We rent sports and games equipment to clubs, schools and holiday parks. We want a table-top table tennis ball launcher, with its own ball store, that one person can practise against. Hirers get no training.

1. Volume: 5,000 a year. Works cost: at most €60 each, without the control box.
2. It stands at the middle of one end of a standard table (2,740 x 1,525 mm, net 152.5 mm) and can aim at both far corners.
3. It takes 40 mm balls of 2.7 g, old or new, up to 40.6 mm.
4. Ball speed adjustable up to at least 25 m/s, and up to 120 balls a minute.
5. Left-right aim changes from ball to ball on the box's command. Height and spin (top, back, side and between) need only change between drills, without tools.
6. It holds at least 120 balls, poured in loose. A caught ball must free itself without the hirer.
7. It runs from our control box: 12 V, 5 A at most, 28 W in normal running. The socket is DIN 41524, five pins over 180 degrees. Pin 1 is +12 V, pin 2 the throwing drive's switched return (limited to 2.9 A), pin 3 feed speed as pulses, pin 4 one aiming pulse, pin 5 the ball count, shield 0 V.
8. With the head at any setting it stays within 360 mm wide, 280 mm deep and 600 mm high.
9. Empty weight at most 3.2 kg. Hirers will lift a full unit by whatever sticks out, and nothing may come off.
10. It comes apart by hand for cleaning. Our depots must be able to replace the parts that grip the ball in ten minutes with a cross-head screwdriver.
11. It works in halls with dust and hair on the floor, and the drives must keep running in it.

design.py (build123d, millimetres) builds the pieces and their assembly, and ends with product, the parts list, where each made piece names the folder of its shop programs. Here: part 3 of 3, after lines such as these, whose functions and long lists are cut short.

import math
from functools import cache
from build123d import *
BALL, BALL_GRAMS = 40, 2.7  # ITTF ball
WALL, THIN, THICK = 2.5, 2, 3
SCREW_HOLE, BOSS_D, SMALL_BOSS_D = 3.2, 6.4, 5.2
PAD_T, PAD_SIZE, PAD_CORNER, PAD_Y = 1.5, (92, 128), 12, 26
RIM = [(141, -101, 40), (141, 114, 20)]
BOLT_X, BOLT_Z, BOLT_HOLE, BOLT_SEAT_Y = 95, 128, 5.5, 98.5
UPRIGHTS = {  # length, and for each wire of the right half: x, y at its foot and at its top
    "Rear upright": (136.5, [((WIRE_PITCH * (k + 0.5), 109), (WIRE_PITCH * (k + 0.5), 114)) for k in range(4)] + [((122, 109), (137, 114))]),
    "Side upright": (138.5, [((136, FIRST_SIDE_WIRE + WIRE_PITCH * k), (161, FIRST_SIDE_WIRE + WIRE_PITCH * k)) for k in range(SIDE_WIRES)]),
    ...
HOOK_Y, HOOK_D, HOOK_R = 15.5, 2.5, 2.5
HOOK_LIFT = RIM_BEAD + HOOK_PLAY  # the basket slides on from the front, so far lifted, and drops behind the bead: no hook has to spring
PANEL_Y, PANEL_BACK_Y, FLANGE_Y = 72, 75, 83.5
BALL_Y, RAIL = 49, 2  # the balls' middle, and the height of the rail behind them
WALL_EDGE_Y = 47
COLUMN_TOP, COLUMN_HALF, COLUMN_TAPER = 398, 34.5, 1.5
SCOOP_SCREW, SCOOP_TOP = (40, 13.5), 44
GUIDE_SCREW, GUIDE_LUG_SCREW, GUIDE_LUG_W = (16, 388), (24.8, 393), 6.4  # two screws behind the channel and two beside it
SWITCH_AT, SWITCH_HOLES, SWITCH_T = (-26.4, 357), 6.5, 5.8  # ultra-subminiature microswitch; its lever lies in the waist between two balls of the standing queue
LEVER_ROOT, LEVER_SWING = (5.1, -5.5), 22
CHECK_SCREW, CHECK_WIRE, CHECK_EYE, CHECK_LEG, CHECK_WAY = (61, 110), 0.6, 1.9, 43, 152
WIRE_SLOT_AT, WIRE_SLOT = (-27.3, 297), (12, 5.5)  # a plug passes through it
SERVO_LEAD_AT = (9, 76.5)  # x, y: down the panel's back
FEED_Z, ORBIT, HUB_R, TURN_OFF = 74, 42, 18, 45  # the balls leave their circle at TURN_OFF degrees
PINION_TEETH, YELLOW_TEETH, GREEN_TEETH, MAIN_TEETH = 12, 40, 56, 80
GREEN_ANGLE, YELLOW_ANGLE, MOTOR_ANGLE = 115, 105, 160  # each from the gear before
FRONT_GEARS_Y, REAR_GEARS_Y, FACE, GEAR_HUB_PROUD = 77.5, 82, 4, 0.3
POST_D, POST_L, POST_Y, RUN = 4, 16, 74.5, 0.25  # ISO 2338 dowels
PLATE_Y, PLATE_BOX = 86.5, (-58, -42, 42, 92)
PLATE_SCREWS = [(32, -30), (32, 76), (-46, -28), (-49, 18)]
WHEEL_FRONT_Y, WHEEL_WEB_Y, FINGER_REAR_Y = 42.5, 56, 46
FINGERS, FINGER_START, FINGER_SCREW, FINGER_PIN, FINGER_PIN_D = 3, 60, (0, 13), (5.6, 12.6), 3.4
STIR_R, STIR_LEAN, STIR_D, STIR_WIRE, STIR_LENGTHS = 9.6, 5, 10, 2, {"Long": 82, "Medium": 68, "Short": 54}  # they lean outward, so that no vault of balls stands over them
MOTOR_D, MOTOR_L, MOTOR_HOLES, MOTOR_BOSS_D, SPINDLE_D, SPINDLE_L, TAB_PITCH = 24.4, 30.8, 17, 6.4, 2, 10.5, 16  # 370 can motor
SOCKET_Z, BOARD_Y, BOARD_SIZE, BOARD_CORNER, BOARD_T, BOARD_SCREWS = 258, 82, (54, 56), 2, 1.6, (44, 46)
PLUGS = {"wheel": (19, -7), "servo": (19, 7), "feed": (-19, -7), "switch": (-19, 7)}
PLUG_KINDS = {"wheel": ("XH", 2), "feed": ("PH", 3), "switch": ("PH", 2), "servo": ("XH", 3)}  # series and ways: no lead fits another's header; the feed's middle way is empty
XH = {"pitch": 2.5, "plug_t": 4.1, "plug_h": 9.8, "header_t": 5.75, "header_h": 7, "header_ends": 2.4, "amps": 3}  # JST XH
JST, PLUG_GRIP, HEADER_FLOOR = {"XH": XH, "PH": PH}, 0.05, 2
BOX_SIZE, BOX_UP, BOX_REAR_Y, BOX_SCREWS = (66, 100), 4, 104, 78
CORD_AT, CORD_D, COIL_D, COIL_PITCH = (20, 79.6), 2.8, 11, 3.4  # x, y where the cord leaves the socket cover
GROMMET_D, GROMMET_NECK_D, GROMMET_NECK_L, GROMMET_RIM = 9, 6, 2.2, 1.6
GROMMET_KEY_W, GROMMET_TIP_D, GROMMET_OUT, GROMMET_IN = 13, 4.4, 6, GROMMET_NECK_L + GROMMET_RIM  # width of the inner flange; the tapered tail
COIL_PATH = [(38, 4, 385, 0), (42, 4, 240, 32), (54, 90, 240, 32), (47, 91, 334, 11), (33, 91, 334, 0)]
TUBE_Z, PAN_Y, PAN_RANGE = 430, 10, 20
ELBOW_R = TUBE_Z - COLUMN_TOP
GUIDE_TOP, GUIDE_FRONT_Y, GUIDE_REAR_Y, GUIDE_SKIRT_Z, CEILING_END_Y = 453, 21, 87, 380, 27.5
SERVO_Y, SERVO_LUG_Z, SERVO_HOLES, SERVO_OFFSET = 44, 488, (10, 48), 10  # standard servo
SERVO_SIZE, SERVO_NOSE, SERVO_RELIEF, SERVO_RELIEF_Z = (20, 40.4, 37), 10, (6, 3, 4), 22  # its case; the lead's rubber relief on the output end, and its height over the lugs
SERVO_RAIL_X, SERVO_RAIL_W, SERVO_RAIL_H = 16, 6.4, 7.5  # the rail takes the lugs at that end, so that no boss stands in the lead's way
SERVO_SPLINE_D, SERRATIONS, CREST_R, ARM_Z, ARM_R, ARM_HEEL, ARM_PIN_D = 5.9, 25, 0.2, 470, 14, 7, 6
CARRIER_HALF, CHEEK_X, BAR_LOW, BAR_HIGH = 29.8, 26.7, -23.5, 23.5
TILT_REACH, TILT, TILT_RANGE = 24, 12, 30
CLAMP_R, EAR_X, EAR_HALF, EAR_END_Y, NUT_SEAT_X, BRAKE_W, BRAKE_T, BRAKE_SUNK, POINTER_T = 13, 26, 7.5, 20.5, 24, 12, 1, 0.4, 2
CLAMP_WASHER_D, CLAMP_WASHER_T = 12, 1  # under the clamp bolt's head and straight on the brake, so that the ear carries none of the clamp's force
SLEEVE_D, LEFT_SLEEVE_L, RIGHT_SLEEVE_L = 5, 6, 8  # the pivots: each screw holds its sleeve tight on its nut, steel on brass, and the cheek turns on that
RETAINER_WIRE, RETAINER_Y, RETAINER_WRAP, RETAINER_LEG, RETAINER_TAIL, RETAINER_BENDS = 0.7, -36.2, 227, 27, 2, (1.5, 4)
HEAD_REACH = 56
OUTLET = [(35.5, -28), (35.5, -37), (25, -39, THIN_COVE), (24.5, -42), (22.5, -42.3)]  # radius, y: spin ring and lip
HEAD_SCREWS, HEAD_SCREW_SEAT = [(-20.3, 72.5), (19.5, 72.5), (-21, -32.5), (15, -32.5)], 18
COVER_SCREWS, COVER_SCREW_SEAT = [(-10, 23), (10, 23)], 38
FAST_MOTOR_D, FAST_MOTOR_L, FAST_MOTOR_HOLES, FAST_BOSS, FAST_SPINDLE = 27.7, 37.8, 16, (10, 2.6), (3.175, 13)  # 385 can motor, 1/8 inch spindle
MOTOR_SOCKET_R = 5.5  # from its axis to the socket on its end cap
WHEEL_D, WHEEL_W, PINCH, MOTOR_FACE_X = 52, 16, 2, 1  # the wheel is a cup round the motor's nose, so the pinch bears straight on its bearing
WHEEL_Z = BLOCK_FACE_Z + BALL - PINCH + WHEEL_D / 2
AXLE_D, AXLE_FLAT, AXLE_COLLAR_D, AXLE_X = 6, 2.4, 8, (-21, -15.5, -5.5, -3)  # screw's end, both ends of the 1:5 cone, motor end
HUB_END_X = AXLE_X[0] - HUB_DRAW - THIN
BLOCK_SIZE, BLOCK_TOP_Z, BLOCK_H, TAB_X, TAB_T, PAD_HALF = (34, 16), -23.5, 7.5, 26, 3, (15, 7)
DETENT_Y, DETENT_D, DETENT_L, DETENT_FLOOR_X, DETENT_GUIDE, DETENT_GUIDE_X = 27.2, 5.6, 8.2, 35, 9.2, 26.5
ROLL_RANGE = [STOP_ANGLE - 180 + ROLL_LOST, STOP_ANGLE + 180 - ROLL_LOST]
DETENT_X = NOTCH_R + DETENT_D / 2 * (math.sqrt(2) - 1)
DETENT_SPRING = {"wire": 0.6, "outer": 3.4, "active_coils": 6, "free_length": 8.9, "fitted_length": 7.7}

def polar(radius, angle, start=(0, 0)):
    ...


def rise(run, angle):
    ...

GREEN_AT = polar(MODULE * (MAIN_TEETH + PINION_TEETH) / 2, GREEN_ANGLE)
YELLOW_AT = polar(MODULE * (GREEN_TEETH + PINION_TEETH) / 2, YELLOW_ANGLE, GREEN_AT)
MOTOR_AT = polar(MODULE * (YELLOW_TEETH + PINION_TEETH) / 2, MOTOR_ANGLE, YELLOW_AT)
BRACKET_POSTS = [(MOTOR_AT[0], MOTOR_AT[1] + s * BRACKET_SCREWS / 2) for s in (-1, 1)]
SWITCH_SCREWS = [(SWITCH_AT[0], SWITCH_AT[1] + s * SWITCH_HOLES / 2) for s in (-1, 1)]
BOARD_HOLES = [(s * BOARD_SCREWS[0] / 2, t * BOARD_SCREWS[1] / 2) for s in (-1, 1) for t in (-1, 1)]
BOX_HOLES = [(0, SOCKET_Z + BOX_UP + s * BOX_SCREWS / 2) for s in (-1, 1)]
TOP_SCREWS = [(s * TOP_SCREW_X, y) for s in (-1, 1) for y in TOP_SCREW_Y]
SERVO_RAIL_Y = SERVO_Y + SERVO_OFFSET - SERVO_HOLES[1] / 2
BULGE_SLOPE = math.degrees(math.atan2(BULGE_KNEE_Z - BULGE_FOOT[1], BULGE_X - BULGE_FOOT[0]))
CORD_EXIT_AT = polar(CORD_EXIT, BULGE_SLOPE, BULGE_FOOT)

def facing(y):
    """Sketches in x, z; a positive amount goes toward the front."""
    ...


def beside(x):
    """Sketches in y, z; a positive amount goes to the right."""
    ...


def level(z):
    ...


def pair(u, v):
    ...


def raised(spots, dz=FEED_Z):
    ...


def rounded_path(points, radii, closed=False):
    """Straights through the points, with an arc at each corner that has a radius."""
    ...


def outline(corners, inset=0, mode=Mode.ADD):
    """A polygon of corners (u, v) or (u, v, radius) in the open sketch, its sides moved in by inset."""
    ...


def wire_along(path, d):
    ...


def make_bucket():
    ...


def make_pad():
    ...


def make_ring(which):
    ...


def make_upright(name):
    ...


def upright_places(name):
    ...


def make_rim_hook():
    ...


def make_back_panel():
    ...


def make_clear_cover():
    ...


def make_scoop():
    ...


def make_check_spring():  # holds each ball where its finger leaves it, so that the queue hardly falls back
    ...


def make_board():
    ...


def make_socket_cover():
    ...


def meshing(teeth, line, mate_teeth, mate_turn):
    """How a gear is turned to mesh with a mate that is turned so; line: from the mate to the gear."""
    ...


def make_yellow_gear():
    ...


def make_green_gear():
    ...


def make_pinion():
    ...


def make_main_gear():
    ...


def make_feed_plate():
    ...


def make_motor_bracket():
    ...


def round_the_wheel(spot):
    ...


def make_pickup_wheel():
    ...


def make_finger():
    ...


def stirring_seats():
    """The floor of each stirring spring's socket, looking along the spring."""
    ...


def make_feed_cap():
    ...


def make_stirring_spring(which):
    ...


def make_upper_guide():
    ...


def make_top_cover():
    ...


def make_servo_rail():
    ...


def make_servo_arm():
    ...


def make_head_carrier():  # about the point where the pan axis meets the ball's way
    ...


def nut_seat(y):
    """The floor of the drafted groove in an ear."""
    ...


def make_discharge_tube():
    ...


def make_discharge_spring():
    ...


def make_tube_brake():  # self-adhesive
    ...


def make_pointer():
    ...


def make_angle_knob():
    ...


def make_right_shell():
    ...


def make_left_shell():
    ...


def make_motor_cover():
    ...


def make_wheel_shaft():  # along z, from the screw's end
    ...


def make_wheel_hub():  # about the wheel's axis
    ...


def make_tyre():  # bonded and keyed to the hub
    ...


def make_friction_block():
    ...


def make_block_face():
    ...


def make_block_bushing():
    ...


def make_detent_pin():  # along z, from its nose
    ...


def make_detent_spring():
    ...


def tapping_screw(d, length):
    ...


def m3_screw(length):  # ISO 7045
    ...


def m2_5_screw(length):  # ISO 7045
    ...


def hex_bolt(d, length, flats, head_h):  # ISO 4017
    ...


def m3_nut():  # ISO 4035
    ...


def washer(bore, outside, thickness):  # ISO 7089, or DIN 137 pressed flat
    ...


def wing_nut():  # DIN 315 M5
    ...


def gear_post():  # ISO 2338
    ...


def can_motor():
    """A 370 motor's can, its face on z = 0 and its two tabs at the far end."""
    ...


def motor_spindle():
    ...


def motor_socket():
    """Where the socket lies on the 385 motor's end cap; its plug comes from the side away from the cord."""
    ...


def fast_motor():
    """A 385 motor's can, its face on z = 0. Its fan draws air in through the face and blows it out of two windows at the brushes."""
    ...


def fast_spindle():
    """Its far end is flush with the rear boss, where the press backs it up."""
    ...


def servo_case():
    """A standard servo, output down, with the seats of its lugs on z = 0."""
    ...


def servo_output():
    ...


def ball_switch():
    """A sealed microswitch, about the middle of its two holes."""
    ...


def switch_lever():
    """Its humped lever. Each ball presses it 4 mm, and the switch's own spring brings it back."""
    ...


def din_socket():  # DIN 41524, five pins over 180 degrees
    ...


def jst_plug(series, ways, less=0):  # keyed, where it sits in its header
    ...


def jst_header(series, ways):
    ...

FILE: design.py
def grommet():
    """A strain relief, moulded on the cord and fused with its jacket. Its oblong inner flange takes a pull on the cover's wall, and can't turn beside the panel or the shell."""
    neck, rim = GROMMET_NECK_D / 2, GROMMET_D / 2
    with BuildPart() as bush:
        with BuildSketch(Plane.XZ):
            outline([(0, -GROMMET_NECK_L), (neck, -GROMMET_NECK_L), (neck, 0), (rim, 0), (rim - 0.5, GROMMET_RIM), (neck, GROMMET_RIM), (GROMMET_TIP_D / 2, GROMMET_OUT), (0, GROMMET_OUT)])
        revolve(axis=Axis.Z)
        with BuildSketch(level(-GROMMET_IN)):
            RectangleRounded(GROMMET_D, GROMMET_KEY_W, 1)
        extrude(amount=GROMMET_RIM)
        Hole(CORD_D / 2)
    return bush.part

def coiled_cord():
    """The heat-set coil of the wheel motor's cord: down beside the column, and up again behind it."""
    spine = rounded_path([c[:3] for c in COIL_PATH], [c[3] for c in COIL_PATH])
    steps, across, points = 6 * round(spine.length / COIL_PITCH), Vector(1, 0, 0), []
    for k in range(steps + 1):
        way = spine % (k / steps)
        across = (across - way * across.dot(way)).normalized()
        points.append(spine @ (k / steps) + across.rotate(Axis((0, 0, 0), way), 60 * k) * (COIL_D - CORD_D) / 2)
    helix, parts = Edge.make_spline(points), steps // 6
    bend, foot = (Vector(*CORD_AT, SOCKET_Z + BOX_UP + BOX_SIZE[1] / 2 + dz) for dz in (6, -5))
    tail = Edge.make_spline([helix @ 1, bend + (3, 4, 11), bend], [helix % 1, (0, 0, -1)])
    return wire_along(Wire([*(helix.trim(k / parts, (k + 1) / parts) for k in range(parts)), tail, Edge.make_line(bend, foot)]), CORD_D)


# Balls. The queue stands against the right wall and the rear rail, and turns forward in the elbow. An empty stroke lifts it 4.5, and no ball reaches the switch's lever.
QUEUE_FOOT, QUEUE_BALLS, ELBOW_BALL, SHOT_Y, SHOT_RANGE = (1.2, 49.9, 178.2), 6, 96, -6, 300
WAITING = SHOT_Y - HEAD_REACH - RETAINER_Y - 10.5  # the next ball waits so far back, against the discharge spring
AIMS = [{"pan": PAN_RANGE}, {"pan": -PAN_RANGE}, {"pan": 0, "tilt": -20, "roll": 90}, {"tilt": 10, "roll": 0}]
QUEUE = [(*QUEUE_FOOT[:2], QUEUE_FOOT[2] + k * BALL) for k in range(QUEUE_BALLS)] + [(0, *polar(ELBOW_R, ELBOW_BALL, (BALL_Y - ELBOW_R, COLUMN_TOP)))]
HEAP = [
    (43.6, -48.9, 67.5), (-43.5, -48.7, 67.7), (-87.3, 34.5, 71.1), (87.6, 34.4, 71.1), (93.4, 73.9, 76.3), (-93.9, 73.9, 76.8), (-81.3, -1.2, 88.4),
    (81.8, -1, 89.1), (-75.6, -57.8, 89.9), (75.5, -58.3, 90.4), (52.5, -26.3, 99.4), (-52.1, -26.2, 99.8), (-93.5, 39.3, 110.4), (88, 40.1, 110.8),
    (-88.9, -29.9, 115.4), (19.6, -10, 115.7), (89.1, -30, 115.9), (-20.5, -9.9, 118.3), (-53.2, -64.1, 122.6), (44.2, -64.3, 125.6), (0, -43.6, 126.4),
    (96.8, 6.4, 130.8), (-97.2, 5.7, 132), (83.2, -64.6, 135.1), (60.3, -9.7, 135.1), (-60, -9.1, 135.3), (-91.1, -63.2, 137.7), (-34.3, -37.8, 146.4),
    (31.5, -34.1, 149.3), (-102.4, 42.6, 149.7), (88.3, 43.3, 151), (1.8, -7.3, 151.6), (-99.9, -27.7, 154.1), (100.7, -25.2, 155.1), (-9, -66.3, 159.1),
    (-106, 81.9, 162), (89.9, 81.9, 162), (-59.4, -64.8, 162.2), (78.3, 7.7, 166.5), (66.6, -42.8, 166.7), (-34.9, -3.5, 167.4), (101.7, -62.2, 170.7),
    (-104.9, 8.7, 171.2), (28.9, -66.9, 172.2), (40.1, -2.7, 172.8), (-102.6, -61, 176.3), (-73.5, 33.1, 176.5), (-72.1, -13, 179.1), (5.5, -35.3, 180),
    (67.3, 53.6, 183.8), (-72.5, 80.6, 184), (107.4, 53.8, 184.7), (-34, -38.8, 186.5), (107.7, -6.5, 189.8), (-108.1, 45.3, 192.7), (-107.8, -24.6, 193.3),
    (-7.3, 2.5, 196), (60.7, -68.6, 196.8), (41.1, -33.6, 198.3), (88.1, -39.6, 201), (-49.6, 12.4, 201.3), (-54.2, -70, 201.7), (-109.7, 84.2, 202.1),
    (-14.1, -70.1, 202.4), (68.5, -4.7, 203.3), (59.3, 86.1, 205.9), (99.8, 86.6, 206.6), (-55.7, 51.6, 207.3), (94, 25.5, 209.8), (-115.4, 10.5, 211.2),
    (29.7, 2.6, 211.4), (-74.1, -36.5, 211.6), (-92.4, -76.7, 211.8), (24.4, -75.5, 212.5), (55.1, 33.2, 216.1), (94.8, -76.1, 216.5), (122.5, -47.3, 220.2),
    (7.6, -32.2, 220.4), (-58.2, 89.4, 220.5), (-32.1, -18, 220.7), (-120.5, -49.9, 221.7), (117.5, 54.8, 223.9), (-87.6, 35.7, 225.8), (78.7, 61.9, 231.3),
    (99, -15.9, 231.5), (63.1, -34, 232), (-84.7, -4, 232.6), (125, 14.5, 232.7), (-118.4, 61, 233.6), (-1.9, 3.4, 236.1), (-36.8, -78.6, 236.8),
    (61, -82, 237.2), (-94, 92.4, 238.5), (-125.2, -15.1, 241), (-51.7, 17.2, 241.3), (66.3, 4.7, 242.3), (-52.2, -42.5, 245.2), (2.2, -81.9, 245.4),
    (31.8, -54.8, 246.1), (-54.7, 56.8, 247.1), (119.9, -76.1, 248), (-75.3, -76.5, 248.1), (31.8, -14.8, 248.2), (-92.1, -40.1, 248.4), (-122.2, 24.1, 249),
    (-115.4, -78.8, 249.1), (93, 93.8, 250.9), (-12.8, -45.3, 252.3), (94.4, 31.5, 252.3), (129, 76.8, 255.4), (129.5, -16.7, 257.5), (97.2, -44.8, 259.2),
    (-30.1, -10.2, 261.1), (-61.3, 93.6, 261.8), (-84.8, 22, 263.5), (-91.3, 61.6, 264.1), (-124.5, 88.2, 264.1), (53.9, 35.6, 264.7), (-127.1, -45.1, 267.5),
    (86.7, -82.1, 269.7), (93.7, -4.2, 270.6), (128.3, 40.2, 272), (30.9, -86.3, 273.1), (68.8, 71.7, 273.9), (-103.6, -12, 274.7), (8.1, 3.4, 275),
    (-46.6, -73.6, 276), (57, -56.1, 277.2), (-64.8, -21.9, 277.3), (-129, 50.9, 278.1), (16.5, -36.5, 278.3), (56.6, -16.1, 280), (-93.6, -88.8, 281.6),
    (134.3, -47.5, 282.8), (-50.3, 16.6, 283.1), (-8.4, -82.8, 284.1), (-55.5, 62.8, 286.8), (122.6, -85.6, 287.1), (-92.6, -49.1, 287.5), (-133.1, 12, 287.5),
    (-29.3, -39.6, 288.4), (-131.3, -77.8, 290.3), (-2.3, -17.1, 307.9), (5.4, -56.6, 311.2), (-46.5, -11.6, 311.4),
]


def balls(centres):
    return Part([Solid.make_sphere(BALL / 2, Plane(centre)) for centre in centres])


def on(plane, spots, turn=0):
    """Places on a sketch plane, their z along its normal."""
    return [Location(plane) * Pos(*spot) * Rot(0, 0, turn) for spot in spots]


def under(plane, spots, turn=0):
    """The same, their z against its normal."""
    return [place * Rot(180, 0, 0) for place in on(plane, spots, turn)]


def about_feed(spot, angle):
    """The place of a piece of the feed, turned to the left as seen from the front."""
    return Pos(spot[0], 0, FEED_Z + spot[1]) * Rot(0, -angle, 0)


def names(piece, count, first=1):
    return [f"{piece}-{k}" for k in range(first, first + count)]


def put(copies, way, travel):
    return {"put": [copies] if isinstance(copies, str) else copies, "from": way, "travel": travel}


def lead(d, finish, points, radius=4.5, body="frame", place=Location()):
    """A wire along straights and bends."""
    path = place * rounded_path(points, [0, *[radius] * (len(points) - 2), 0])
    edges = path.order_edges()
    stations = [(e @ 0, e % 0) for e in edges] + [(edges[-1] @ 1, edges[-1] % 1)]
    return {"d": d, "finish": finish, "through": [[body, list(p), list(way)] for p, way in stations]}


def to_plug(name, pin):
    """The last two points of a wire that drops into a plug on the board."""
    (x, z), (series, ways) = PLUGS[name], PLUG_KINDS[name]
    z += SOCKET_Z + JST[series]["pitch"] * (pin - (ways - 1) / 2)
    return [(x, BOX_REAR_Y - 4, z), (x, BOARD_Y + BOARD_T + JST[series]["plug_h"], z)]


def running(balls_fed):
    return {"feed": 360 / FINGERS * balls_fed, "wheel": 3600 * balls_fed}


def next_ball(k, aim):
    """The next ball stands at the discharge spring, clear of the running wheel, while the head takes its aim."""
    return [{"move": {"shot": WAITING}, "seconds": 0.02}, {"move": {**aim, **running(k)}, "seconds": 1}]


def throw(k):
    """A finger lifts the queue, the ball passes the spring, and the wheel throws it."""
    return {"move": {"shot": SHOT_RANGE, **running(k + 0.25)}, "seconds": 0.35, "steady": True}


if __name__ == "__main__":
    feed = about_feed((0, 0), FINGER_START)
    green_turn = meshing(PINION_TEETH, GREEN_ANGLE, MAIN_TEETH, FINGER_START)
    yellow_turn = meshing(PINION_TEETH, YELLOW_ANGLE, GREEN_TEETH, green_turn)
    pinion_turn = meshing(PINION_TEETH, MOTOR_ANGLE, YELLOW_TEETH, yellow_turn)
    feed_motor = under(facing(PANEL_BACK_Y - WALL), raised([MOTOR_AT]), 90)[0]
    stirrers = [feed * Rot(0, 360 / FINGERS, 0) * Location(seat) * Pos(0, 0, rise(STIR_D / 2, STIR_LEAN)) for seat in stirring_seats()]  # the short one stands on top, where the clear cover passes on its way in
    board = Location(Plane((0, BOARD_Y, SOCKET_Z), x_dir=(-1, 0, 0), z_dir=(0, 1, 0)))
    plugs = {name: board * Pos(-x, z, BOARD_T) for name, (x, z) in PLUGS.items()}
    box_top = SOCKET_Z + BOX_UP + BOX_SIZE[1] / 2
    servo = Pos(0, SERVO_Y, SERVO_LUG_Z)
    tube = Pos(0, PAN_Y - TILT_REACH, TUBE_Z) * Rot(-TILT, 0, 0)
    head = tube * Pos(0, -HEAD_REACH, 0)
    wheel, shot = head * Pos(0, 0, WHEEL_Z), head * Pos(0, SHOT_Y, 0)
    _, queue_y, queue_z = (shot.inverse() * Pos(QUEUE[-1])).position
    at_queue = math.sqrt(BALL ** 2 - queue_z ** 2) - queue_y
    wheel_motor = wheel * under(beside(MOTOR_FACE_X), [(0, 0)], 180)[0]
    switch = on(facing(WALL_EDGE_Y), [SWITCH_AT])[0]
    hooks = [Pos(RIM[0][0], HOOK_Y), Pos(-RIM[0][0], HOOK_Y) * Rot(0, 0, 180), Pos(0, RIM[0][1]) * Rot(0, 0, -90)]
    detent = head * under(beside(-DETENT_X), [(DETENT_Y, 0)])[0]
    uprights = {name: [place * make_upright(name) for place in upright_places(name)] for name in UPRIGHTS}
    hook, brake, nut, finger = make_rim_hook(), make_tube_brake(), m3_nut(), make_finger()
    left_pivot, right_pivot = tube * under(beside(-nut_seat(0)), [(0, 0)])[0], tube * Location(beside(nut_seat(0)))
    cord_exit = head * Pos(CORD_EXIT_AT[0], 0, CORD_EXIT_AT[1]) * Rot(0, 180 - BULGE_SLOPE, 0)
    motor_screws, wheel_motor_screws = ([motor * p for p in on(level(WALL), pair(pitch / 2, 0))] for motor, pitch in ((feed_motor, MOTOR_HOLES), (wheel_motor, FAST_MOTOR_HOLES)))
    arm_screw, wheel_screw = under(level(ARM_Z), [(0, SERVO_Y)])[0], wheel * under(beside(HUB_END_X), [(0, 0)])[0]
    big_washer, wave_washer, small_washer, over_washer = washer(5.3, 10, 1), washer(3.2, 7, 0.5), washer(2.7, 6, 0.5), Pos(0, 0, 0.5)
    bush = grommet()
    screw_places = {
        "plate": under(facing(PLATE_Y + WALL), raised(PLATE_SCREWS)),
        "bracket": on(facing(PANEL_BACK_Y - WALL), raised(BRACKET_POSTS)),
        "check": on(facing(WALL_EDGE_Y - CHECK_WIRE), [CHECK_SCREW]),
        "scoop": on(facing(WALL_EDGE_Y - 2.35), pair(*SCOOP_SCREW)),
        "board": under(facing(BOARD_Y + BOARD_T), raised(BOARD_HOLES, SOCKET_Z)),
        "box": under(facing(BOARD_Y + THIN), BOX_HOLES),
        "guide": under(facing(GUIDE_REAR_Y - 0.67), pair(*GUIDE_SCREW)),
        "guide lugs": on(facing(WALL_EDGE_Y - WALL + 0.05), pair(*GUIDE_LUG_SCREW)),
        "top": on(level(GUIDE_TOP + WALL), TOP_SCREWS),
        "servo front": under(level(SERVO_LUG_Z - WALL), pair(SERVO_HOLES[0] / 2, SERVO_RAIL_Y)),
        "servo rear": under(level(SERVO_LUG_Z - WALL), pair(SERVO_HOLES[0] / 2, SERVO_RAIL_Y + SERVO_HOLES[1])),
        "rail": under(level(SERVO_LUG_Z), pair(SERVO_RAIL_X, SERVO_RAIL_Y)),
    }
    screws, count = {}, 0
    for use, places in screw_places.items():
        screws[use], count = names("Screw", len(places), count + 1), count + len(places)

    assembly = Compound(children=[
        Location() * make_bucket(),  # Bucket-1
        Pos(0, PAD_Y, 0) * make_pad(),  # Bucket pad-1
        Location() * make_ring("bottom"),  # Bottom ring-1
        Location() * make_ring("middle"),  # Middle ring-1
        Location() * make_ring("top"),  # Top ring-1
        *uprights["Rear upright"],  # Rear upright
        *uprights["Side upright"],  # Side upright
        *uprights["Corner upright"],  # Corner upright
        *uprights["Shoulder upright"],  # Shoulder upright
        *uprights["Outer front upright"],  # Outer front upright
        *uprights["Long front upright"],  # Long front upright
        *uprights["Middle front upright"],  # Middle front upright
        *uprights["Short front upright"],  # Short front upright
        *[p * hook for p in hooks],  # Rim hook
        *[p * hex_bolt(5, 35, 8, 3.5) for p in under(facing(BOLT_SEAT_Y), pair(BOLT_X, BOLT_Z))],  # Body bolt
        *[p * big_washer for p in on(facing(PANEL_Y), pair(BOLT_X, BOLT_Z))],  # Body washer
        *[p * wing_nut() for p in on(facing(PANEL_Y - 1), pair(BOLT_X, BOLT_Z), 90)],  # Wing nut
        Location() * make_back_panel(),  # Back panel-1
        Location() * make_clear_cover(),  # Clear cover-1
        Location() * make_scoop(),  # Scoop-1
        on(facing(WALL_EDGE_Y - CHECK_WIRE / 2), [CHECK_SCREW])[0] * make_check_spring(),  # Check spring-1
        switch * ball_switch(),  # Ball switch-1
        switch * switch_lever(),  # Switch lever-1
        *[p * tapping_screw(2.2, 13) for p in on(facing(WALL_EDGE_Y - SWITCH_T), SWITCH_SCREWS)],  # Switch screw
        about_feed((0, 0), 0) * make_feed_plate(),  # Feed plate-1
        *[p * gear_post() for p in under(facing(POST_Y), raised([GREEN_AT, YELLOW_AT]))],  # Gear post
        about_feed(MOTOR_AT, 0) * make_motor_bracket(),  # Motor bracket-1
        feed_motor * can_motor(),  # Feed motor-1
        feed_motor * motor_spindle(),  # Feed rotor-1
        about_feed(MOTOR_AT, pinion_turn) * make_pinion(),  # Pinion-1
        about_feed(YELLOW_AT, yellow_turn) * make_yellow_gear(),  # Yellow gear-1
        about_feed(GREEN_AT, green_turn) * make_green_gear(),  # Green gear-1
        feed * make_main_gear(),  # Main gear-1
        feed * make_pickup_wheel(),  # Pickup wheel-1
        on(facing(WHEEL_WEB_Y - 0.3), [(0, FEED_Z)])[0] * washer(4.3, 9, 0.8),  # Feed washer-1
        on(facing(WHEEL_WEB_Y - 1.1), [(0, FEED_Z)])[0] * tapping_screw(3.5, 9.5),  # Feed screw-1
        *[about_feed((0, 0), FINGER_START + 360 * k / FINGERS) * finger for k in range(FINGERS)],  # Pickup finger
        feed * make_feed_cap(),  # Feed cap-1
        *[feed * p * tapping_screw(2.9, 13) for p in on(facing(WHEEL_FRONT_Y - 2 * WALL), round_the_wheel(FINGER_SCREW))],  # Finger screw
        stirrers[0] * make_stirring_spring("Long"),  # Long stirring spring-1
        stirrers[1] * make_stirring_spring("Medium"),  # Medium stirring spring-1
        stirrers[2] * make_stirring_spring("Short"),  # Short stirring spring-1
        board * make_board(),  # Connector board-1
        board * Pos(0, 0, BOARD_T) * din_socket(),  # Five-pin socket-1
        plugs["wheel"] * jst_header(*PLUG_KINDS["wheel"]),  # Wheel header-1
        plugs["feed"] * jst_header(*PLUG_KINDS["feed"]),  # Feed header-1
        plugs["switch"] * jst_header(*PLUG_KINDS["switch"]),  # Switch header-1
        plugs["servo"] * jst_header(*PLUG_KINDS["servo"]),  # Servo header-1
        plugs["wheel"] * jst_plug(*PLUG_KINDS["wheel"]),  # Wheel plug-1
        plugs["feed"] * jst_plug(*PLUG_KINDS["feed"]),  # Feed plug-1
        plugs["switch"] * jst_plug(*PLUG_KINDS["switch"]),  # Switch plug-1
        plugs["servo"] * jst_plug(*PLUG_KINDS["servo"]),  # Servo plug-1
        Location() * make_socket_cover(),  # Socket cover-1
        *[p * bush for p in (Pos(*CORD_AT, box_top) * Rot(0, 0, 90), cord_exit)],  # Grommet
        Location() * coiled_cord(),  # Coiled cord-1
        Location() * make_upper_guide(),  # Upper guide-1
        Location() * make_top_cover(),  # Top cover-1
        servo * servo_case(),  # Servo-1
        servo * servo_output(),  # Servo output-1
        Pos(0, SERVO_RAIL_Y, SERVO_LUG_Z) * make_servo_rail(),  # Servo rail-1
        Pos(0, SERVO_Y, 0) * make_servo_arm(),  # Servo arm-1
        arm_screw * over_washer * m3_screw(8),  # Arm screw-1
        Pos(0, PAN_Y, TUBE_Z) * make_head_carrier(),  # Head carrier-1
        tube * make_discharge_tube(),  # Discharge tube-1
        tube * Location(facing(RETAINER_Y)) * make_discharge_spring(),  # Discharge spring-1
        *[tube * Location(beside(x)) * brake for x in (EAR_X, -EAR_X - BRAKE_T)],  # Tube brake
        *[tube * p * nut for p in under(beside(nut_seat(0)), [(0, 0)]) + on(beside(-nut_seat(0)), [(0, 0)])],  # Pivot nut
        left_pivot * washer(SCREW_HOLE, SLEEVE_D, LEFT_SLEEVE_L),  # Pivot sleeve-1
        right_pivot * washer(SCREW_HOLE, SLEEVE_D, RIGHT_SLEEVE_L),  # Long pivot sleeve-1
        tube * Location(beside(CARRIER_HALF)) * make_pointer(),  # Pointer-1
        right_pivot * Pos(0, 0, RIGHT_SLEEVE_L) * m3_screw(10),  # Right pivot screw-1
        left_pivot * Pos(0, 0, LEFT_SLEEVE_L) * m3_screw(8),  # Left pivot screw-1
        tube * under(beside(EAR_X), [(CLAMP_R, 0)])[0] * washer(SCREW_HOLE, CLAMP_WASHER_D, CLAMP_WASHER_T),  # Clamp washer-1
        tube * under(beside(EAR_X - CLAMP_WASHER_T), [(CLAMP_R, 0)])[0] * hex_bolt(3, 12, 5.5, 2),  # Clamp bolt-1
        tube * on(beside(CARRIER_HALF + POINTER_T), [(CLAMP_R, 0)])[0] * make_angle_knob(),  # Angle knob-1
        head * make_right_shell(),  # Right shell-1
        head * make_left_shell(),  # Left shell-1
        head * make_motor_cover(),  # Motor cover-1
        *[head * p * tapping_screw(4.2, 32) for p in on(beside(HEAD_SCREW_SEAT), HEAD_SCREWS)],  # Head screw
        *[head * p * tapping_screw(2.2, 9.5) for p in on(beside(COVER_SCREW_SEAT), COVER_SCREWS)],  # Cover screw
        wheel_motor * fast_motor(),  # Wheel motor-1
        wheel_motor * fast_spindle(),  # Wheel rotor-1
        wheel_motor * motor_socket() * jst_plug(*PLUG_KINDS["wheel"]),  # Motor plug-1
        *[p * over_washer * m3_screw(6) for p in motor_screws],  # Motor screw
        *[p * over_washer * m2_5_screw(6) for p in wheel_motor_screws],  # Wheel motor screw
        *[p * small_washer for p in wheel_motor_screws],  # Wheel motor washer
        wheel * Location(beside(AXLE_X[0])) * make_wheel_shaft(),  # Wheel shaft-1
        wheel * make_wheel_hub(),  # Wheel hub-1
        wheel * make_tyre(),  # Tyre-1
        wheel_screw * over_washer * m3_screw(8),  # Wheel screw-1
        *[p * wave_washer for p in (*motor_screws, arm_screw, wheel_screw)],  # Wave washer
        head * make_friction_block(),  # Friction block-1
        head * make_block_face(),  # Block face-1
        head * Pos(0, 0, BLOCK_TOP_Z - THIN) * make_block_bushing(),  # Block bushing-1
        detent * make_detent_pin(),  # Detent pin-1
        head * on(beside(-DETENT_FLOOR_X), [(DETENT_Y, 0)])[0] * make_detent_spring(),  # Detent spring-1
        *[p * tapping_screw(2.9, 9.5) for places in screw_places.values() for p in places],  # Screw
        Location() * balls(QUEUE + HEAP),  # Ball supply-1
        shot * balls([(0, 0, 0)]),  # Served ball-1
    ])

    at = lambda place, *point: list((place * Pos(*point)).position)
    along = lambda place, *way: list((place * Pos(*way)).position - place.position)
    made = lambda name, material, finish: {name: {"folder": name.lower().replace(" ", "_"), "material": material, "finish": finish}}
    BLACK, ABOVE, BELOW, FRONT, REAR, LEFT, RIGHT = "#1c1a1b plastic", [0, 0, 1], [0, 0, -1], [0, -1, 0], [0, 1, 0], [-1, 0, 0], [1, 0, 0]
    head_up, head_front, head_rear = along(head, 0, 0, 1), along(head, 0, -1, 0), along(head, 0, 1, 0)
    motor_threads = lambda d, pitch, apart: [{"male": False, "d": d, "pitch": pitch, "from": [x, 0, 0], "to": [x, 0, -4]} for x, _ in pair(apart / 2, 0)]
    feed_motor_name, wheel_motor_name = "brushed DC motor 370, 12 V 7000 rpm 3 W, knurled spindle", "brushed DC motor 385, 12 V 23000 rpm 22 W, with fan, front ball bearing and XH socket"
    servo_name, switch_name = "standard servo 40 x 20 x 38, 5 V, 0.4 N m", "sealed microswitch with lever and leads, 30 V 0.1 A"
    cord_name = "coiled cord 2 x 0.34 mm2, with a strain relief moulded on at each end (80 N)"
    rings = ["Bottom ring-1", "Middle ring-1", "Top ring-1"]
    wires = {name: names(name, len(copies)) for name, copies in uprights.items()}
    side_wires = wires["Side upright"] + wires["Corner upright"]
    front_wires = [copy for name in list(UPRIGHTS)[3:] for copy in wires[name]]
    stirring = [f"{which} stirring spring-1" for which in STIR_LENGTHS]
    plug_ways = {use.capitalize(): kind for use, kind in PLUG_KINDS.items()}
    board_parts = ["Five-pin socket-1", *(f"{use} header-1" for use in plug_ways)]

    pieces = {
        **{k: v for name in ("Bucket", "Back panel", "Scoop", "Feed plate", "Motor bracket", "Pickup wheel", "Feed cap", "Socket cover", "Upper guide", "Top cover",
                             "Servo rail", "Head carrier", "Discharge tube", "Right shell", "Left shell", "Motor cover", "Friction block") for k, v in made(name, "ABS", BLACK).items()},
        **{k: v for name in ("Bottom ring", "Middle ring", "Top ring", "Rim hook", *UPRIGHTS) for k, v in made(name, "mild steel S235", "black paint").items()},
        **{k: v for name in ("Check spring", "Discharge spring", "Detent spring", *(s[:-2] for s in stirring)) for k, v in made(name, "stainless spring steel 301", "stainless steel").items()},
        **{k: v for name in ("Pinion", "Servo arm", "Pointer", "Detent pin") for k, v in made(name, "acetal (POM)", "white plastic").items()},
        **{k: v for name in ("Bucket pad", "Tube brake", "Tyre", "Block face", "Block bushing") for k, v in made(name, "rubber NR", "black rubber").items()},
        **made("Clear cover", "PC", "clear"),
        **made("Yellow gear", "PA6", "yellow plastic"),
        **made("Green gear", "acetal (POM)", "green plastic"),
        **made("Main gear", "PA6", "white plastic"),
        **made("Pickup finger", "PA6", "white plastic"),
        **made("Wheel hub", "PA6-GF30", "dark grey plastic"),
        **made("Wheel shaft", "brass C360", "brass"),
        **made("Angle knob", "brass C360", "brass"),
        **made("Connector board", "FR4", "green plastic"),
        "Feed motor": {"bought": feed_motor_name, "material": "steel", "finish": "zinc steel", "grams": 52, "threads": motor_threads(3, 0.5, MOTOR_HOLES)},
        "Feed rotor": {"bought": feed_motor_name, "material": "steel", "finish": "steel"},
        "Wheel motor": {"bought": wheel_motor_name, "material": "steel", "finish": "zinc steel", "grams": 75, "threads": motor_threads(2.5, 0.45, FAST_MOTOR_HOLES)},
        "Wheel rotor": {"bought": wheel_motor_name, "material": "steel", "finish": "steel"},
        "Servo": {"bought": servo_name, "material": "ABS", "finish": "dark grey plastic", "grams": 42},
        "Servo output": {"bought": servo_name, "material": "brass", "finish": "brass", "threads": [{"male": False, "d": 3, "pitch": 0.5, "from": [0, 0, -15], "to": [0, 0, -9]}]},
        "Ball switch": {"bought": switch_name, "material": "PBT", "finish": "black plastic", "grams": 2},
        "Switch lever": {"bought": switch_name, "material": "stainless steel", "finish": "stainless steel"},
        "Five-pin socket": {"bought": "DIN 41524 socket, 5 pins and shield, upright for boards, 5 A", "material": "PBT", "finish": "nickel", "grams": 6},
        **{f"{use} {half}": {"bought": f"JST {series} {half}, {ways} ways, {JST[series]['amps']} A", "material": "PA6", "finish": "white plastic", "grams": 0.3}
           for half, uses in (("header", plug_ways), ("plug", {**plug_ways, "Motor": PLUG_KINDS["wheel"]})) for use, (series, ways) in uses.items()},
        "Grommet": {"bought": cord_name, "material": "TPU", "finish": "black rubber"},
        "Coiled cord": {"bought": cord_name, "material": "TPU", "finish": "black rubber", "grams": 31},
        **{name: {"bought": f"{many} x table tennis ball 40 mm", "material": "ABS", "finish": "#ffa514 plastic", "grams": round(BALL_GRAMS * many, 1), "prop": True}
           for name, many in (("Ball supply", len(QUEUE + HEAP)), ("Served ball", 1))},
        "Body bolt": {"bought": "ISO4017 M5x35"},
        "Body washer": {"bought": "ISO7089 M5"},
        "Wing nut": {"bought": "DIN315 M5"},
        "Screw": {"bought": "TAPPING 2.9x9.5"},
        "Finger screw": {"bought": "TAPPING 2.9x13"},
        "Switch screw": {"bought": "TAPPING 2.2x13"},
        "Cover screw": {"bought": "TAPPING 2.2x9.5", "finish": "blackened steel"},
        "Head screw": {"bought": "TAPPING 4.2x32", "finish": "blackened steel"},
        "Gear post": {"bought": "ISO2338 4x16"},
        "Feed screw": {"bought": "TAPPING 3.5x9.5"},
        "Feed washer": {"bought": "ISO7089 M4"},
        "Motor screw": {"bought": "ISO7045 M3x6"},
        "Wheel motor screw": {"bought": "ISO7045 M2.5x6"},
        "Wheel motor washer": {"bought": "DIN137 M2.5"},
        "Arm screw": {"bought": "ISO7045 M3x8"},
        "Left pivot screw": {"bought": "ISO7045 M3x8"},  # both pivot screws and the wheel's screw have a nylon locking patch
        "Right pivot screw": {"bought": "ISO7045 M3x10"},
        "Pivot nut": {"bought": "ISO4035 M3"},
        **{name: {"bought": f"plain spacer 3.2 x 5 x {length}", "material": "brass", "finish": "nickel", "grams": length / 10}
           for name, length in (("Pivot sleeve", LEFT_SLEEVE_L), ("Long pivot sleeve", RIGHT_SLEEVE_L))},
        "Clamp washer": {"bought": "large plain washer 3.2 x 12 x 1", "material": "steel", "finish": "zinc steel", "grams": 0.8},
        "Clamp bolt": {"bought": "ISO4017 M3x12"},
        "Wave washer": {"bought": "DIN137 M3"},
        "Wheel screw": {"bought": "ISO7045 M3x8"},
    }
    pieces["Discharge spring"]["flexible"] = True

    # Supply: 12 V, 5 A from the control box, through the five-pin socket (5 A) and fuse F1 (5 A). All three drives at their peak take 2.9 + 0.6 + 0.5 = 4 A.
    #   Pin 1 +12 V, pin 2 wheel motor return, pin 3 feed pulses, pin 4 servo pulse, pin 5 ball switch, shield 0 V.
    #   The box holds a low-side PWM driver on each of pins 2 and 3. Its stop key switches off pin 1, and with it both motors and the servo.
    # Wheel motor, 1.85 A, limited to 2.9 A by its driver: wheel plug, coiled cord, motor plug.
    # Feed motor, 0.3 A: feed plug, a pair down the column's left. The bridge U2 on the connector board drives it, and limits it to 0.6 A at any duty, which spares
    #   gears and fingers. If it stands for 0.2 s, the controller U3 runs it back and starts again; after five tries in vain it leaves it off.
    # 5 V, 1 A from the step-down converter U1 on the connector board, for the servo, U3 and the switch's pull-up. Ball switch: switch plug, a pair up the column's left.
    # Servo, with its own driver and potentiometer: servo plug, three wires up the panel's back. There are no brakes or encoders.
    (slot_x, slot_z), (lead_x, lead_y) = WIRE_SLOT_AT, SERVO_LEAD_AT
    tab_y, plug_x, plug_z = PANEL_BACK_Y - WALL - MOTOR_L - 1.5, MOTOR_FACE_X + FAST_MOTOR_L + XH["header_t"] / 2, WHEEL_Z + MOTOR_SOCKET_R + XH["plug_h"]
    motor_x, motor_z = raised([MOTOR_AT])[0]
    cord_start, cord_bend = (polar(GROMMET_IN + reach, BULGE_SLOPE + 90, CORD_EXIT_AT) for reach in (0, 4.2))
    relief_y, relief_z, beside_servo = SERVO_Y + SERVO_OFFSET - SERVO_SIZE[1] / 2 - SERVO_RELIEF[1], SERVO_LUG_Z + SERVO_RELIEF_Z, SERVO_SIZE[0] / 2 + 1.4
    coil_start = COIL_PATH[0][:3]

    cables = [
        *[lead(1.2, colour, [(motor_x + 1.2, tab_y, motor_z + s * TAB_PITCH / 2), (slot_x - 0.7 * s, tab_y, motor_z + s * TAB_PITCH / 2), (slot_x - 0.7 * s, tab_y, 168), (slot_x - 0.7 * s, 62, 200),
                             (slot_x - 0.7 * s, 64, slot_z - 3.5), (slot_x - 0.7 * s, BOX_REAR_Y - 7, slot_z - 3.5), (slot_x - 0.7 * s, BOX_REAR_Y - 4, to_plug("feed", k)[0][2]), *to_plug("feed", k)], 3.7)
          for k, s, colour in ((0, 1, "red plastic"), (2, -1, "white plastic"))],
        *[lead(1.2, "blue plastic", [(SWITCH_AT[0] + 0.1, 44 + 0.8 * s, SWITCH_AT[1] - 6.4), (SWITCH_AT[0] + 0.1, 44 + 0.8 * s, 340), (slot_x - 0.7 * s, 60, 320), (slot_x - 0.7 * s, 64, slot_z + 2),
                                     (slot_x - 0.7 * s, BOX_REAR_Y - 4, slot_z + 2), (-PLUGS["servo"][0] + 0.7 * s, BOX_REAR_Y - 4, slot_z - 14), *to_plug("switch", k)], 3.7) for k, s in enumerate((-1, 1))],
        *[lead(1.2, colour, [(1.3 * s, relief_y, relief_z), (1.3 * s, relief_y - 4, relief_z), (1.3 * s, relief_y - 4, relief_z - 9 + 1.3 * s), (beside_servo, relief_y - 4, relief_z - 9 + 1.3 * s),
                             (beside_servo, SERVO_Y - 4, relief_z - 9 + 1.3 * s), (17 + 1.3 * s, SERVO_Y + 16, ARM_Z),
                             (lead_x + 1.3 * s, lead_y, GUIDE_TOP - 8), (lead_x + 1.3 * s, lead_y, box_top - 14), (lead_x + 1.3 * s, BOX_REAR_Y - 4, box_top - 22),
                             (lead_x + 1.3 * s, BOX_REAR_Y - 4, to_plug("servo", s + 1)[0][2]), *to_plug("servo", s + 1)], 3.7)
          for s, colour in ((-1, "black plastic"), (0, "red plastic"), (1, "yellow plastic"))],
        *[lead(1.2, colour, [(plug_x, s * XH["pitch"] / 2, plug_z), (plug_x, s * XH["pitch"] / 2, plug_z + 4), (plug_x, s * 9, plug_z + 4), (plug_x, s * 9, WHEEL_Z - 6),  # slack, round the motor's end
                             (plug_x - 1, s * 0.7, COVER_SCREWS[0][1] + 4), *[(x, s * 0.7, z) for x, z in (cord_bend, cord_start)]], 3.7, "head", head)
          for s, colour in ((1, "red plastic"), (-1, "black plastic"))],
        {"d": CORD_D, "finish": "black rubber", "through": [*[["head", at(cord_exit, 0, 0, z), along(cord_exit, 0, 0, 1)] for z in (-GROMMET_IN, GROMMET_OUT + 1)],
                                                             ["frame", [59, -36, 418], [0, 0.8, -0.6]], ["frame", [coil_start[0] + 4, *coil_start[1:]], [-0.75, 0.35, -0.55]]]},
        *[lead(1.2, colour, [(CORD_AT[0] + 0.7 * s, CORD_AT[1], box_top - 5), (CORD_AT[0] + 0.7 * s, CORD_AT[1], box_top - 16), (PLUGS["wheel"][0] + 8 + 0.7 * s, BOX_REAR_Y - 4, SOCKET_Z + 22),
                             (PLUGS["wheel"][0] + 8 + 0.7 * s, BOX_REAR_Y - 4, to_plug("wheel", k)[0][2]), *to_plug("wheel", k)], 3.7)
          for k, (s, colour) in enumerate(((1, "red plastic"), (-1, "black plastic")))],
    ]

    order = [
        {"group": "basket", "steps": [
            {"put": ["Top ring-1"]}, put(wires["Rear upright"], FRONT, 10), put(side_wires[::2], LEFT, 10), put(side_wires[1::2], RIGHT, 10), put(front_wires, REAR, 8),
            put("Middle ring-1", BELOW, 90), put("Bottom ring-1", BELOW, 10), put("Rim hook-1", RIGHT, 20), put("Rim hook-2", LEFT, 20), put("Rim hook-3", FRONT, 20)]},
        {"group": "feed motor", "steps": [
            {"put": ["Motor bracket-1"]}, put(["Feed motor-1", "Feed rotor-1"], FRONT, 15), put(names("Wave washer", 2), REAR, 12), put(names("Motor screw", 2), REAR, 12), put("Pinion-1", REAR, 10)]},
        {"group": "feed unit", "steps": [
            {"put": ["Feed plate-1"]}, put(names("Gear post", 2), FRONT, 35), put("Green gear-1", FRONT, 35), put("Yellow gear-1", FRONT, 35), put("Main gear-1", FRONT, 35), put("@feed motor", FRONT, 30), put(screws["bracket"], FRONT, 45)]},
        {"group": "board", "steps": [{"put": ["Connector board-1"]}, put(board_parts, REAR, 10)]},
        {"group": "socket cover", "steps": [{"put": ["Socket cover-1"]}, put(["Coiled cord-1", "Grommet-1"], FRONT, 12)]},  # the cord comes with both strain reliefs on it
        {"group": "carrier", "steps": [
            {"put": ["Discharge tube-1"]}, {"put": ["Discharge spring-1"], "in_place": "opened"}, put(names("Pivot nut", 2), head_rear, 26), put("Clamp washer-1", RIGHT, 5),
            put("Tube brake-1", RIGHT, 5), put("Tube brake-2", LEFT, 5), put("Head carrier-1", head_rear, 55), put("Long pivot sleeve-1", RIGHT, 10), put("Pivot sleeve-1", LEFT, 10),
            put("Left pivot screw-1", LEFT, 12), put("Pointer-1", RIGHT, 5), put("Right pivot screw-1", RIGHT, 12), put("Clamp bolt-1", LEFT, 20), put("Angle knob-1", RIGHT, 12)]},
        {"group": "wheel motor", "steps": [{"put": ["Wheel motor-1", "Wheel rotor-1"]}, put("Wheel shaft-1", LEFT, 12)]},  # pressed on the bench, and changed as one
        {"group": "wheel", "steps": [{"put": ["Wheel hub-1"]}, {"put": ["Tyre-1"], "in_place": "poured"}]},  # the rubber is pressed and cured round the hub
        {"group": "block", "steps": [{"put": ["Friction block-1"]}, put("Block face-1", head_up, 5), put("Block bushing-1", along(head, 0, 0, -1), 10)]},
        {"group": "left shell", "steps": [{"put": ["Left shell-1"]}, put("Detent spring-1", RIGHT, 40), put("Detent pin-1", RIGHT, 40)]},
        {"group": "motor cover", "steps": [{"put": ["Motor cover-1"]}, put("Grommet-2", along(cord_exit, 1, 0, 0), 20)]},
        {"group": "head", "steps": [
            {"put": ["Right shell-1"]}, put("@wheel motor", RIGHT, 60), put(names("Wheel motor washer", 2), LEFT, 25), put(names("Wheel motor screw", 2), LEFT, 25),
            put("@wheel", LEFT, 35), put("Wave washer-4", LEFT, 5), put("Wheel screw-1", LEFT, 10), put("@block", LEFT, 30), put("@carrier", LEFT, 45), put("@left shell", LEFT, 45),
            put(names("Head screw", 4), RIGHT, 50)]},
        {"group": "servo", "steps": [{"put": ["Servo rail-1"]}, put(["Servo-1", "Servo output-1"], REAR, 12), put(screws["servo front"], BELOW, 20)]},
        {"group": "top cover", "steps": [
            {"put": ["Top cover-1"]}, put("@servo", BELOW, 70), put(screws["servo rear"] + screws["rail"], BELOW, 45), put("Servo arm-1", BELOW, 30), put("Wave washer-3", BELOW, 30), put("Arm screw-1", BELOW, 30)]},
        {"group": "body", "steps": [
            {"put": ["Back panel-1"]}, put("@feed unit", REAR, 60), put(screws["plate"], REAR, 15), put("Check spring-1", FRONT, 10), put(screws["check"], FRONT, 15),
            put("Pickup wheel-1", FRONT, 35), put("Feed washer-1", FRONT, 30), put("Feed screw-1", FRONT, 40), put(names("Pickup finger", FINGERS), FRONT, 20), put("Feed cap-1", FRONT, 10),
            put(names("Finger screw", FINGERS), FRONT, 25), *(put(spring, along(place, 0, 0, 1), 20) for spring, place in zip(stirring, stirrers)),
            put("Scoop-1", FRONT, 20), put(screws["scoop"], FRONT, 15),
            put(["Ball switch-1", "Switch lever-1"], FRONT, 10), put(names("Switch screw", 2), FRONT, 18), put("@board", REAR, 20), put(screws["board"], REAR, 30),
            put(["Feed plug-1", "Switch plug-1"], REAR, 10),  # their leads come through the panel's slot while the channel is still open
            put("Upper guide-1", ABOVE, 25), put(screws["guide"], REAR, 15), put(screws["guide lugs"], FRONT, 50), put("Clear cover-1", FRONT, 125),
            put("@head", ABOVE, 55), put("@top cover", ABOVE, 15), put(screws["top"], ABOVE, 15),  # the servo's plug is dropped through the guide's floor first
            put(["Servo plug-1", "Wheel plug-1"], REAR, 10), put("Motor plug-1", head_up, 8),
            put("@socket cover", REAR, 35), put(screws["box"], REAR, 35), put("@motor cover", RIGHT, 20), put(names("Cover screw", 2), RIGHT, 25)]},  # these two go on last, over the plugs
        {"put": ["Bucket-1"]}, put("Bucket pad-1", BELOW, 5), put(names("Body bolt", 2), REAR, 45), {"put": ["@basket"], "path": [[0, 0, HOOK_LIFT], [0, -240, 0]]}, put("@body", ABOVE, 340),
        put(names("Body washer", 2), FRONT, 14), put(names("Wing nut", 2), FRONT, 14),
        {"put": ["Ball supply-1"], "in_place": "poured"}, put("Served ball-1", head_front, 60),  # all are poured in, and the feed lifts the queue and this ball
    ]

    product = {
        "name": "Table tennis robot with ball bucket",
        "yearly": 5000,
        "pieces": pieces,
        "bodies": {
            "frame": [],
            "pickup": ["Main gear-1", "Pickup wheel-1", "Feed cap-1", *names("Pickup finger", FINGERS), *names("Finger screw", FINGERS), *stirring],
            "green gear": ["Green gear-1"],
            "yellow gear": ["Yellow gear-1"],
            "feed rotor": ["Feed rotor-1", "Pinion-1"],
            "switch lever": ["Switch lever-1"],
            "servo arm": ["Servo output-1", "Servo arm-1", "Wave washer-3", "Arm screw-1"],
            "carrier": ["Head carrier-1"],
            "tube": ["Discharge tube-1", "Discharge spring-1", *names("Tube brake", 2), *names("Pivot nut", 2), "Pivot sleeve-1", "Long pivot sleeve-1", "Pointer-1",
                     "Right pivot screw-1", "Left pivot screw-1", "Clamp washer-1", "Clamp bolt-1", "Angle knob-1"],
            "head": ["Right shell-1", "Left shell-1", "Motor cover-1", *names("Head screw", 4), *names("Cover screw", 2), "Wheel motor-1", *names("Wheel motor screw", 2),
                     *names("Wheel motor washer", 2), "Motor plug-1", "Grommet-2", "Friction block-1", "Block face-1", "Block bushing-1", "Detent spring-1"],
            "detent": ["Detent pin-1"],
            "wheel": ["Wheel rotor-1", "Wheel shaft-1", "Wheel hub-1", "Tyre-1", "Wave washer-4", "Wheel screw-1"],
            "served ball": ["Served ball-1"],
        },
        "joins": [
            ["Bucket pad-1", "Bucket-1", "glue"],
            *[[wire, ring, "weld"] for copies in wires.values() for wire in copies for ring in rings],  # resistance welds at the crossings
            *[[hook, "Bottom ring-1", "weld"] for hook in names("Rim hook", len(hooks))],
            ["Bottom ring-1", "Bucket-1", "rests"],  # inside the bead; the hooks keep it down, and the column keeps it from sliding off
            ["Clear cover-1", "Back panel-1", "snap"],
            ["Pinion-1", "Feed rotor-1", "press"],
            *[[spring, "Feed cap-1", "glue"] for spring in stirring],
            *[[part, "Connector board-1", "solder"] for part in board_parts],
            *[[f"{use} plug-1", f"{use} header-1", "press"] for use in plug_ways],
            ["Motor plug-1", "Wheel motor-1", "press"],
            *[[copy, "Discharge tube-1", "glue"] for copy in ("Discharge spring-1", *names("Tube brake", 2))],
            ["Wheel shaft-1", "Wheel rotor-1", "press"],
            ["Tyre-1", "Wheel hub-1", "overmould"],
            ["Block face-1", "Friction block-1", "glue"],
            # Each ball is loose: the fingers push the queue past the check spring, the switch and the discharge spring, and bend each aside.
            ["Ball supply-1", "Bucket-1", "rests"],
        ],
        "joints": [
            {"name": "feed", "type": "hinge", "on": "frame", "moves": "pickup", "at": [0, PANEL_Y, FEED_Z], "axis": FRONT},
            *[{"name": name, "type": "hinge", "on": "frame", "moves": name, "at": [x, REAR_GEARS_Y, FEED_Z + z], "axis": FRONT}
              for name, (x, z) in (("green gear", GREEN_AT), ("yellow gear", YELLOW_AT), ("feed rotor", MOTOR_AT))],
            {"name": "ball switch", "type": "hinge", "on": "frame", "moves": "switch lever", "at": at(switch, *LEVER_ROOT, SWITCH_T / 2), "axis": FRONT, "range": [0, LEVER_SWING],
             "holds_by": "load"},
            {"name": "pan", "type": "hinge", "on": "frame", "moves": "carrier", "at": [0, PAN_Y, TUBE_Z], "axis": ABOVE, "range": [-PAN_RANGE, PAN_RANGE]},
            {"name": "servo", "type": "hinge", "on": "frame", "moves": "servo arm", "at": [0, SERVO_Y, ARM_Z], "axis": ABOVE},
            {"name": "tilt", "type": "hinge", "on": "carrier", "moves": "tube", "at": at(tube, 0, 0, 0), "axis": LEFT, "range": [-TILT_RANGE - TILT, TILT_RANGE - TILT],
             "holds_by": ["Tube brake-1", "Head carrier-1"]},
            {"name": "roll", "type": "hinge", "on": "tube", "moves": "head", "at": at(head, 0, DETENT_Y, 0), "axis": head_front, "range": ROLL_RANGE,
             "holds_by": ["Detent pin-1", "Discharge tube-1"]},
            {"name": "detent", "type": "slide", "on": "head", "moves": "detent", "at": at(detent, 0, 0, DETENT_L / 2), "axis": LEFT, "range": [0, DETENT_FLOOR_X - DETENT_X - DETENT_L]},
            {"name": "wheel", "type": "hinge", "on": "head", "moves": "wheel", "at": at(wheel, MOTOR_FACE_X, 0, 0), "axis": LEFT},
            {"name": "shot", "type": "slide", "on": "tube", "moves": "served ball", "at": at(shot, 0, 0, 0), "axis": head_front, "range": [at_queue, SHOT_RANGE],
             "loose": True, "comes_out": True, "holds_by": ["Tyre-1", "Served ball-1"]},  # the ball rolls off the block and flies free on a curve
        ],
        "stops": [*[{"joint": "tilt", "at": s * TILT_RANGE - TILT, "between": ["Clamp bolt-1", "Head carrier-1"]} for s in (-1, 1)],
                  *[{"joint": "roll", "at": end, "between": ["Discharge tube-1", "Left shell-1"]} for end in ROLL_RANGE],
                  {"joint": "shot", "at": at_queue, "between": ["Served ball-1", "Ball supply-1"]}],
        "loops": [{"between": ["carrier", "servo arm"], "at": [0, SERVO_Y - ARM_R, TUBE_Z + BAR_HIGH + THICK / 2], "axis": ABOVE, "type": "slot", "along": REAR}],
        "couples": [
            {"follows": "green gear", "drive": "feed", "ratio": -MAIN_TEETH / PINION_TEETH, "between": ["Green gear-1", "Main gear-1"]},
            {"follows": "yellow gear", "drive": "green gear", "ratio": -GREEN_TEETH / PINION_TEETH, "between": ["Yellow gear-1", "Green gear-1"]},
            {"follows": "feed rotor", "drive": "yellow gear", "ratio": -YELLOW_TEETH / PINION_TEETH, "between": ["Pinion-1", "Yellow gear-1"]},
        ],
        "bends": [["Discharge spring-1", "Served ball-1"]],
        "followers": [{"joint": "detent", "between": ["Detent pin-1", "Discharge tube-1"], "toward": -1}],
        "springs": [{"copy": "Detent spring-1", "from": ["head", at(head, -DETENT_FLOOR_X, DETENT_Y, 0)], "to": ["detent", at(head, DETENT_SPRING["fitted_length"] - DETENT_FLOOR_X, DETENT_Y, 0)]}],
        "drives": [
            {"joint": "feed", "by": ["Feed motor-1", "Feed rotor-1"], "rated": 0.3, "peak": 0.7, "speed": 345},  # 4 mN m, and 9 at the 0.6 A limit, through 104:1 at 73%
            {"joint": "pan", "by": ["Servo-1", "Servo output-1"], "rated": 0.2, "peak": 0.5, "speed": 230},  # the fork gives 1.4:1
            {"joint": "wheel", "by": ["Wheel motor-1", "Wheel rotor-1"], "rated": 0.007, "peak": 0.012, "speed": 129000},  # 1.85 and 2.9 A; the ball leaves at half the rim's 58 m/s
        ],
        "tools": [{"on": "Right shell-1", "at": at(head, 0, OUTLET[-1][1], 0), "payload_kg": BALL_GRAMS / 1000}],
        "cables": cables,
        "order": order,
        "show": [throw(0), *(step for k, aim in enumerate(AIMS, 1) for step in (*next_ball(k, aim), throw(k)))],
        "spec": {"size": [330, 229, 520], "grams": 2600, "volts": 12, "watts": 28},
    }
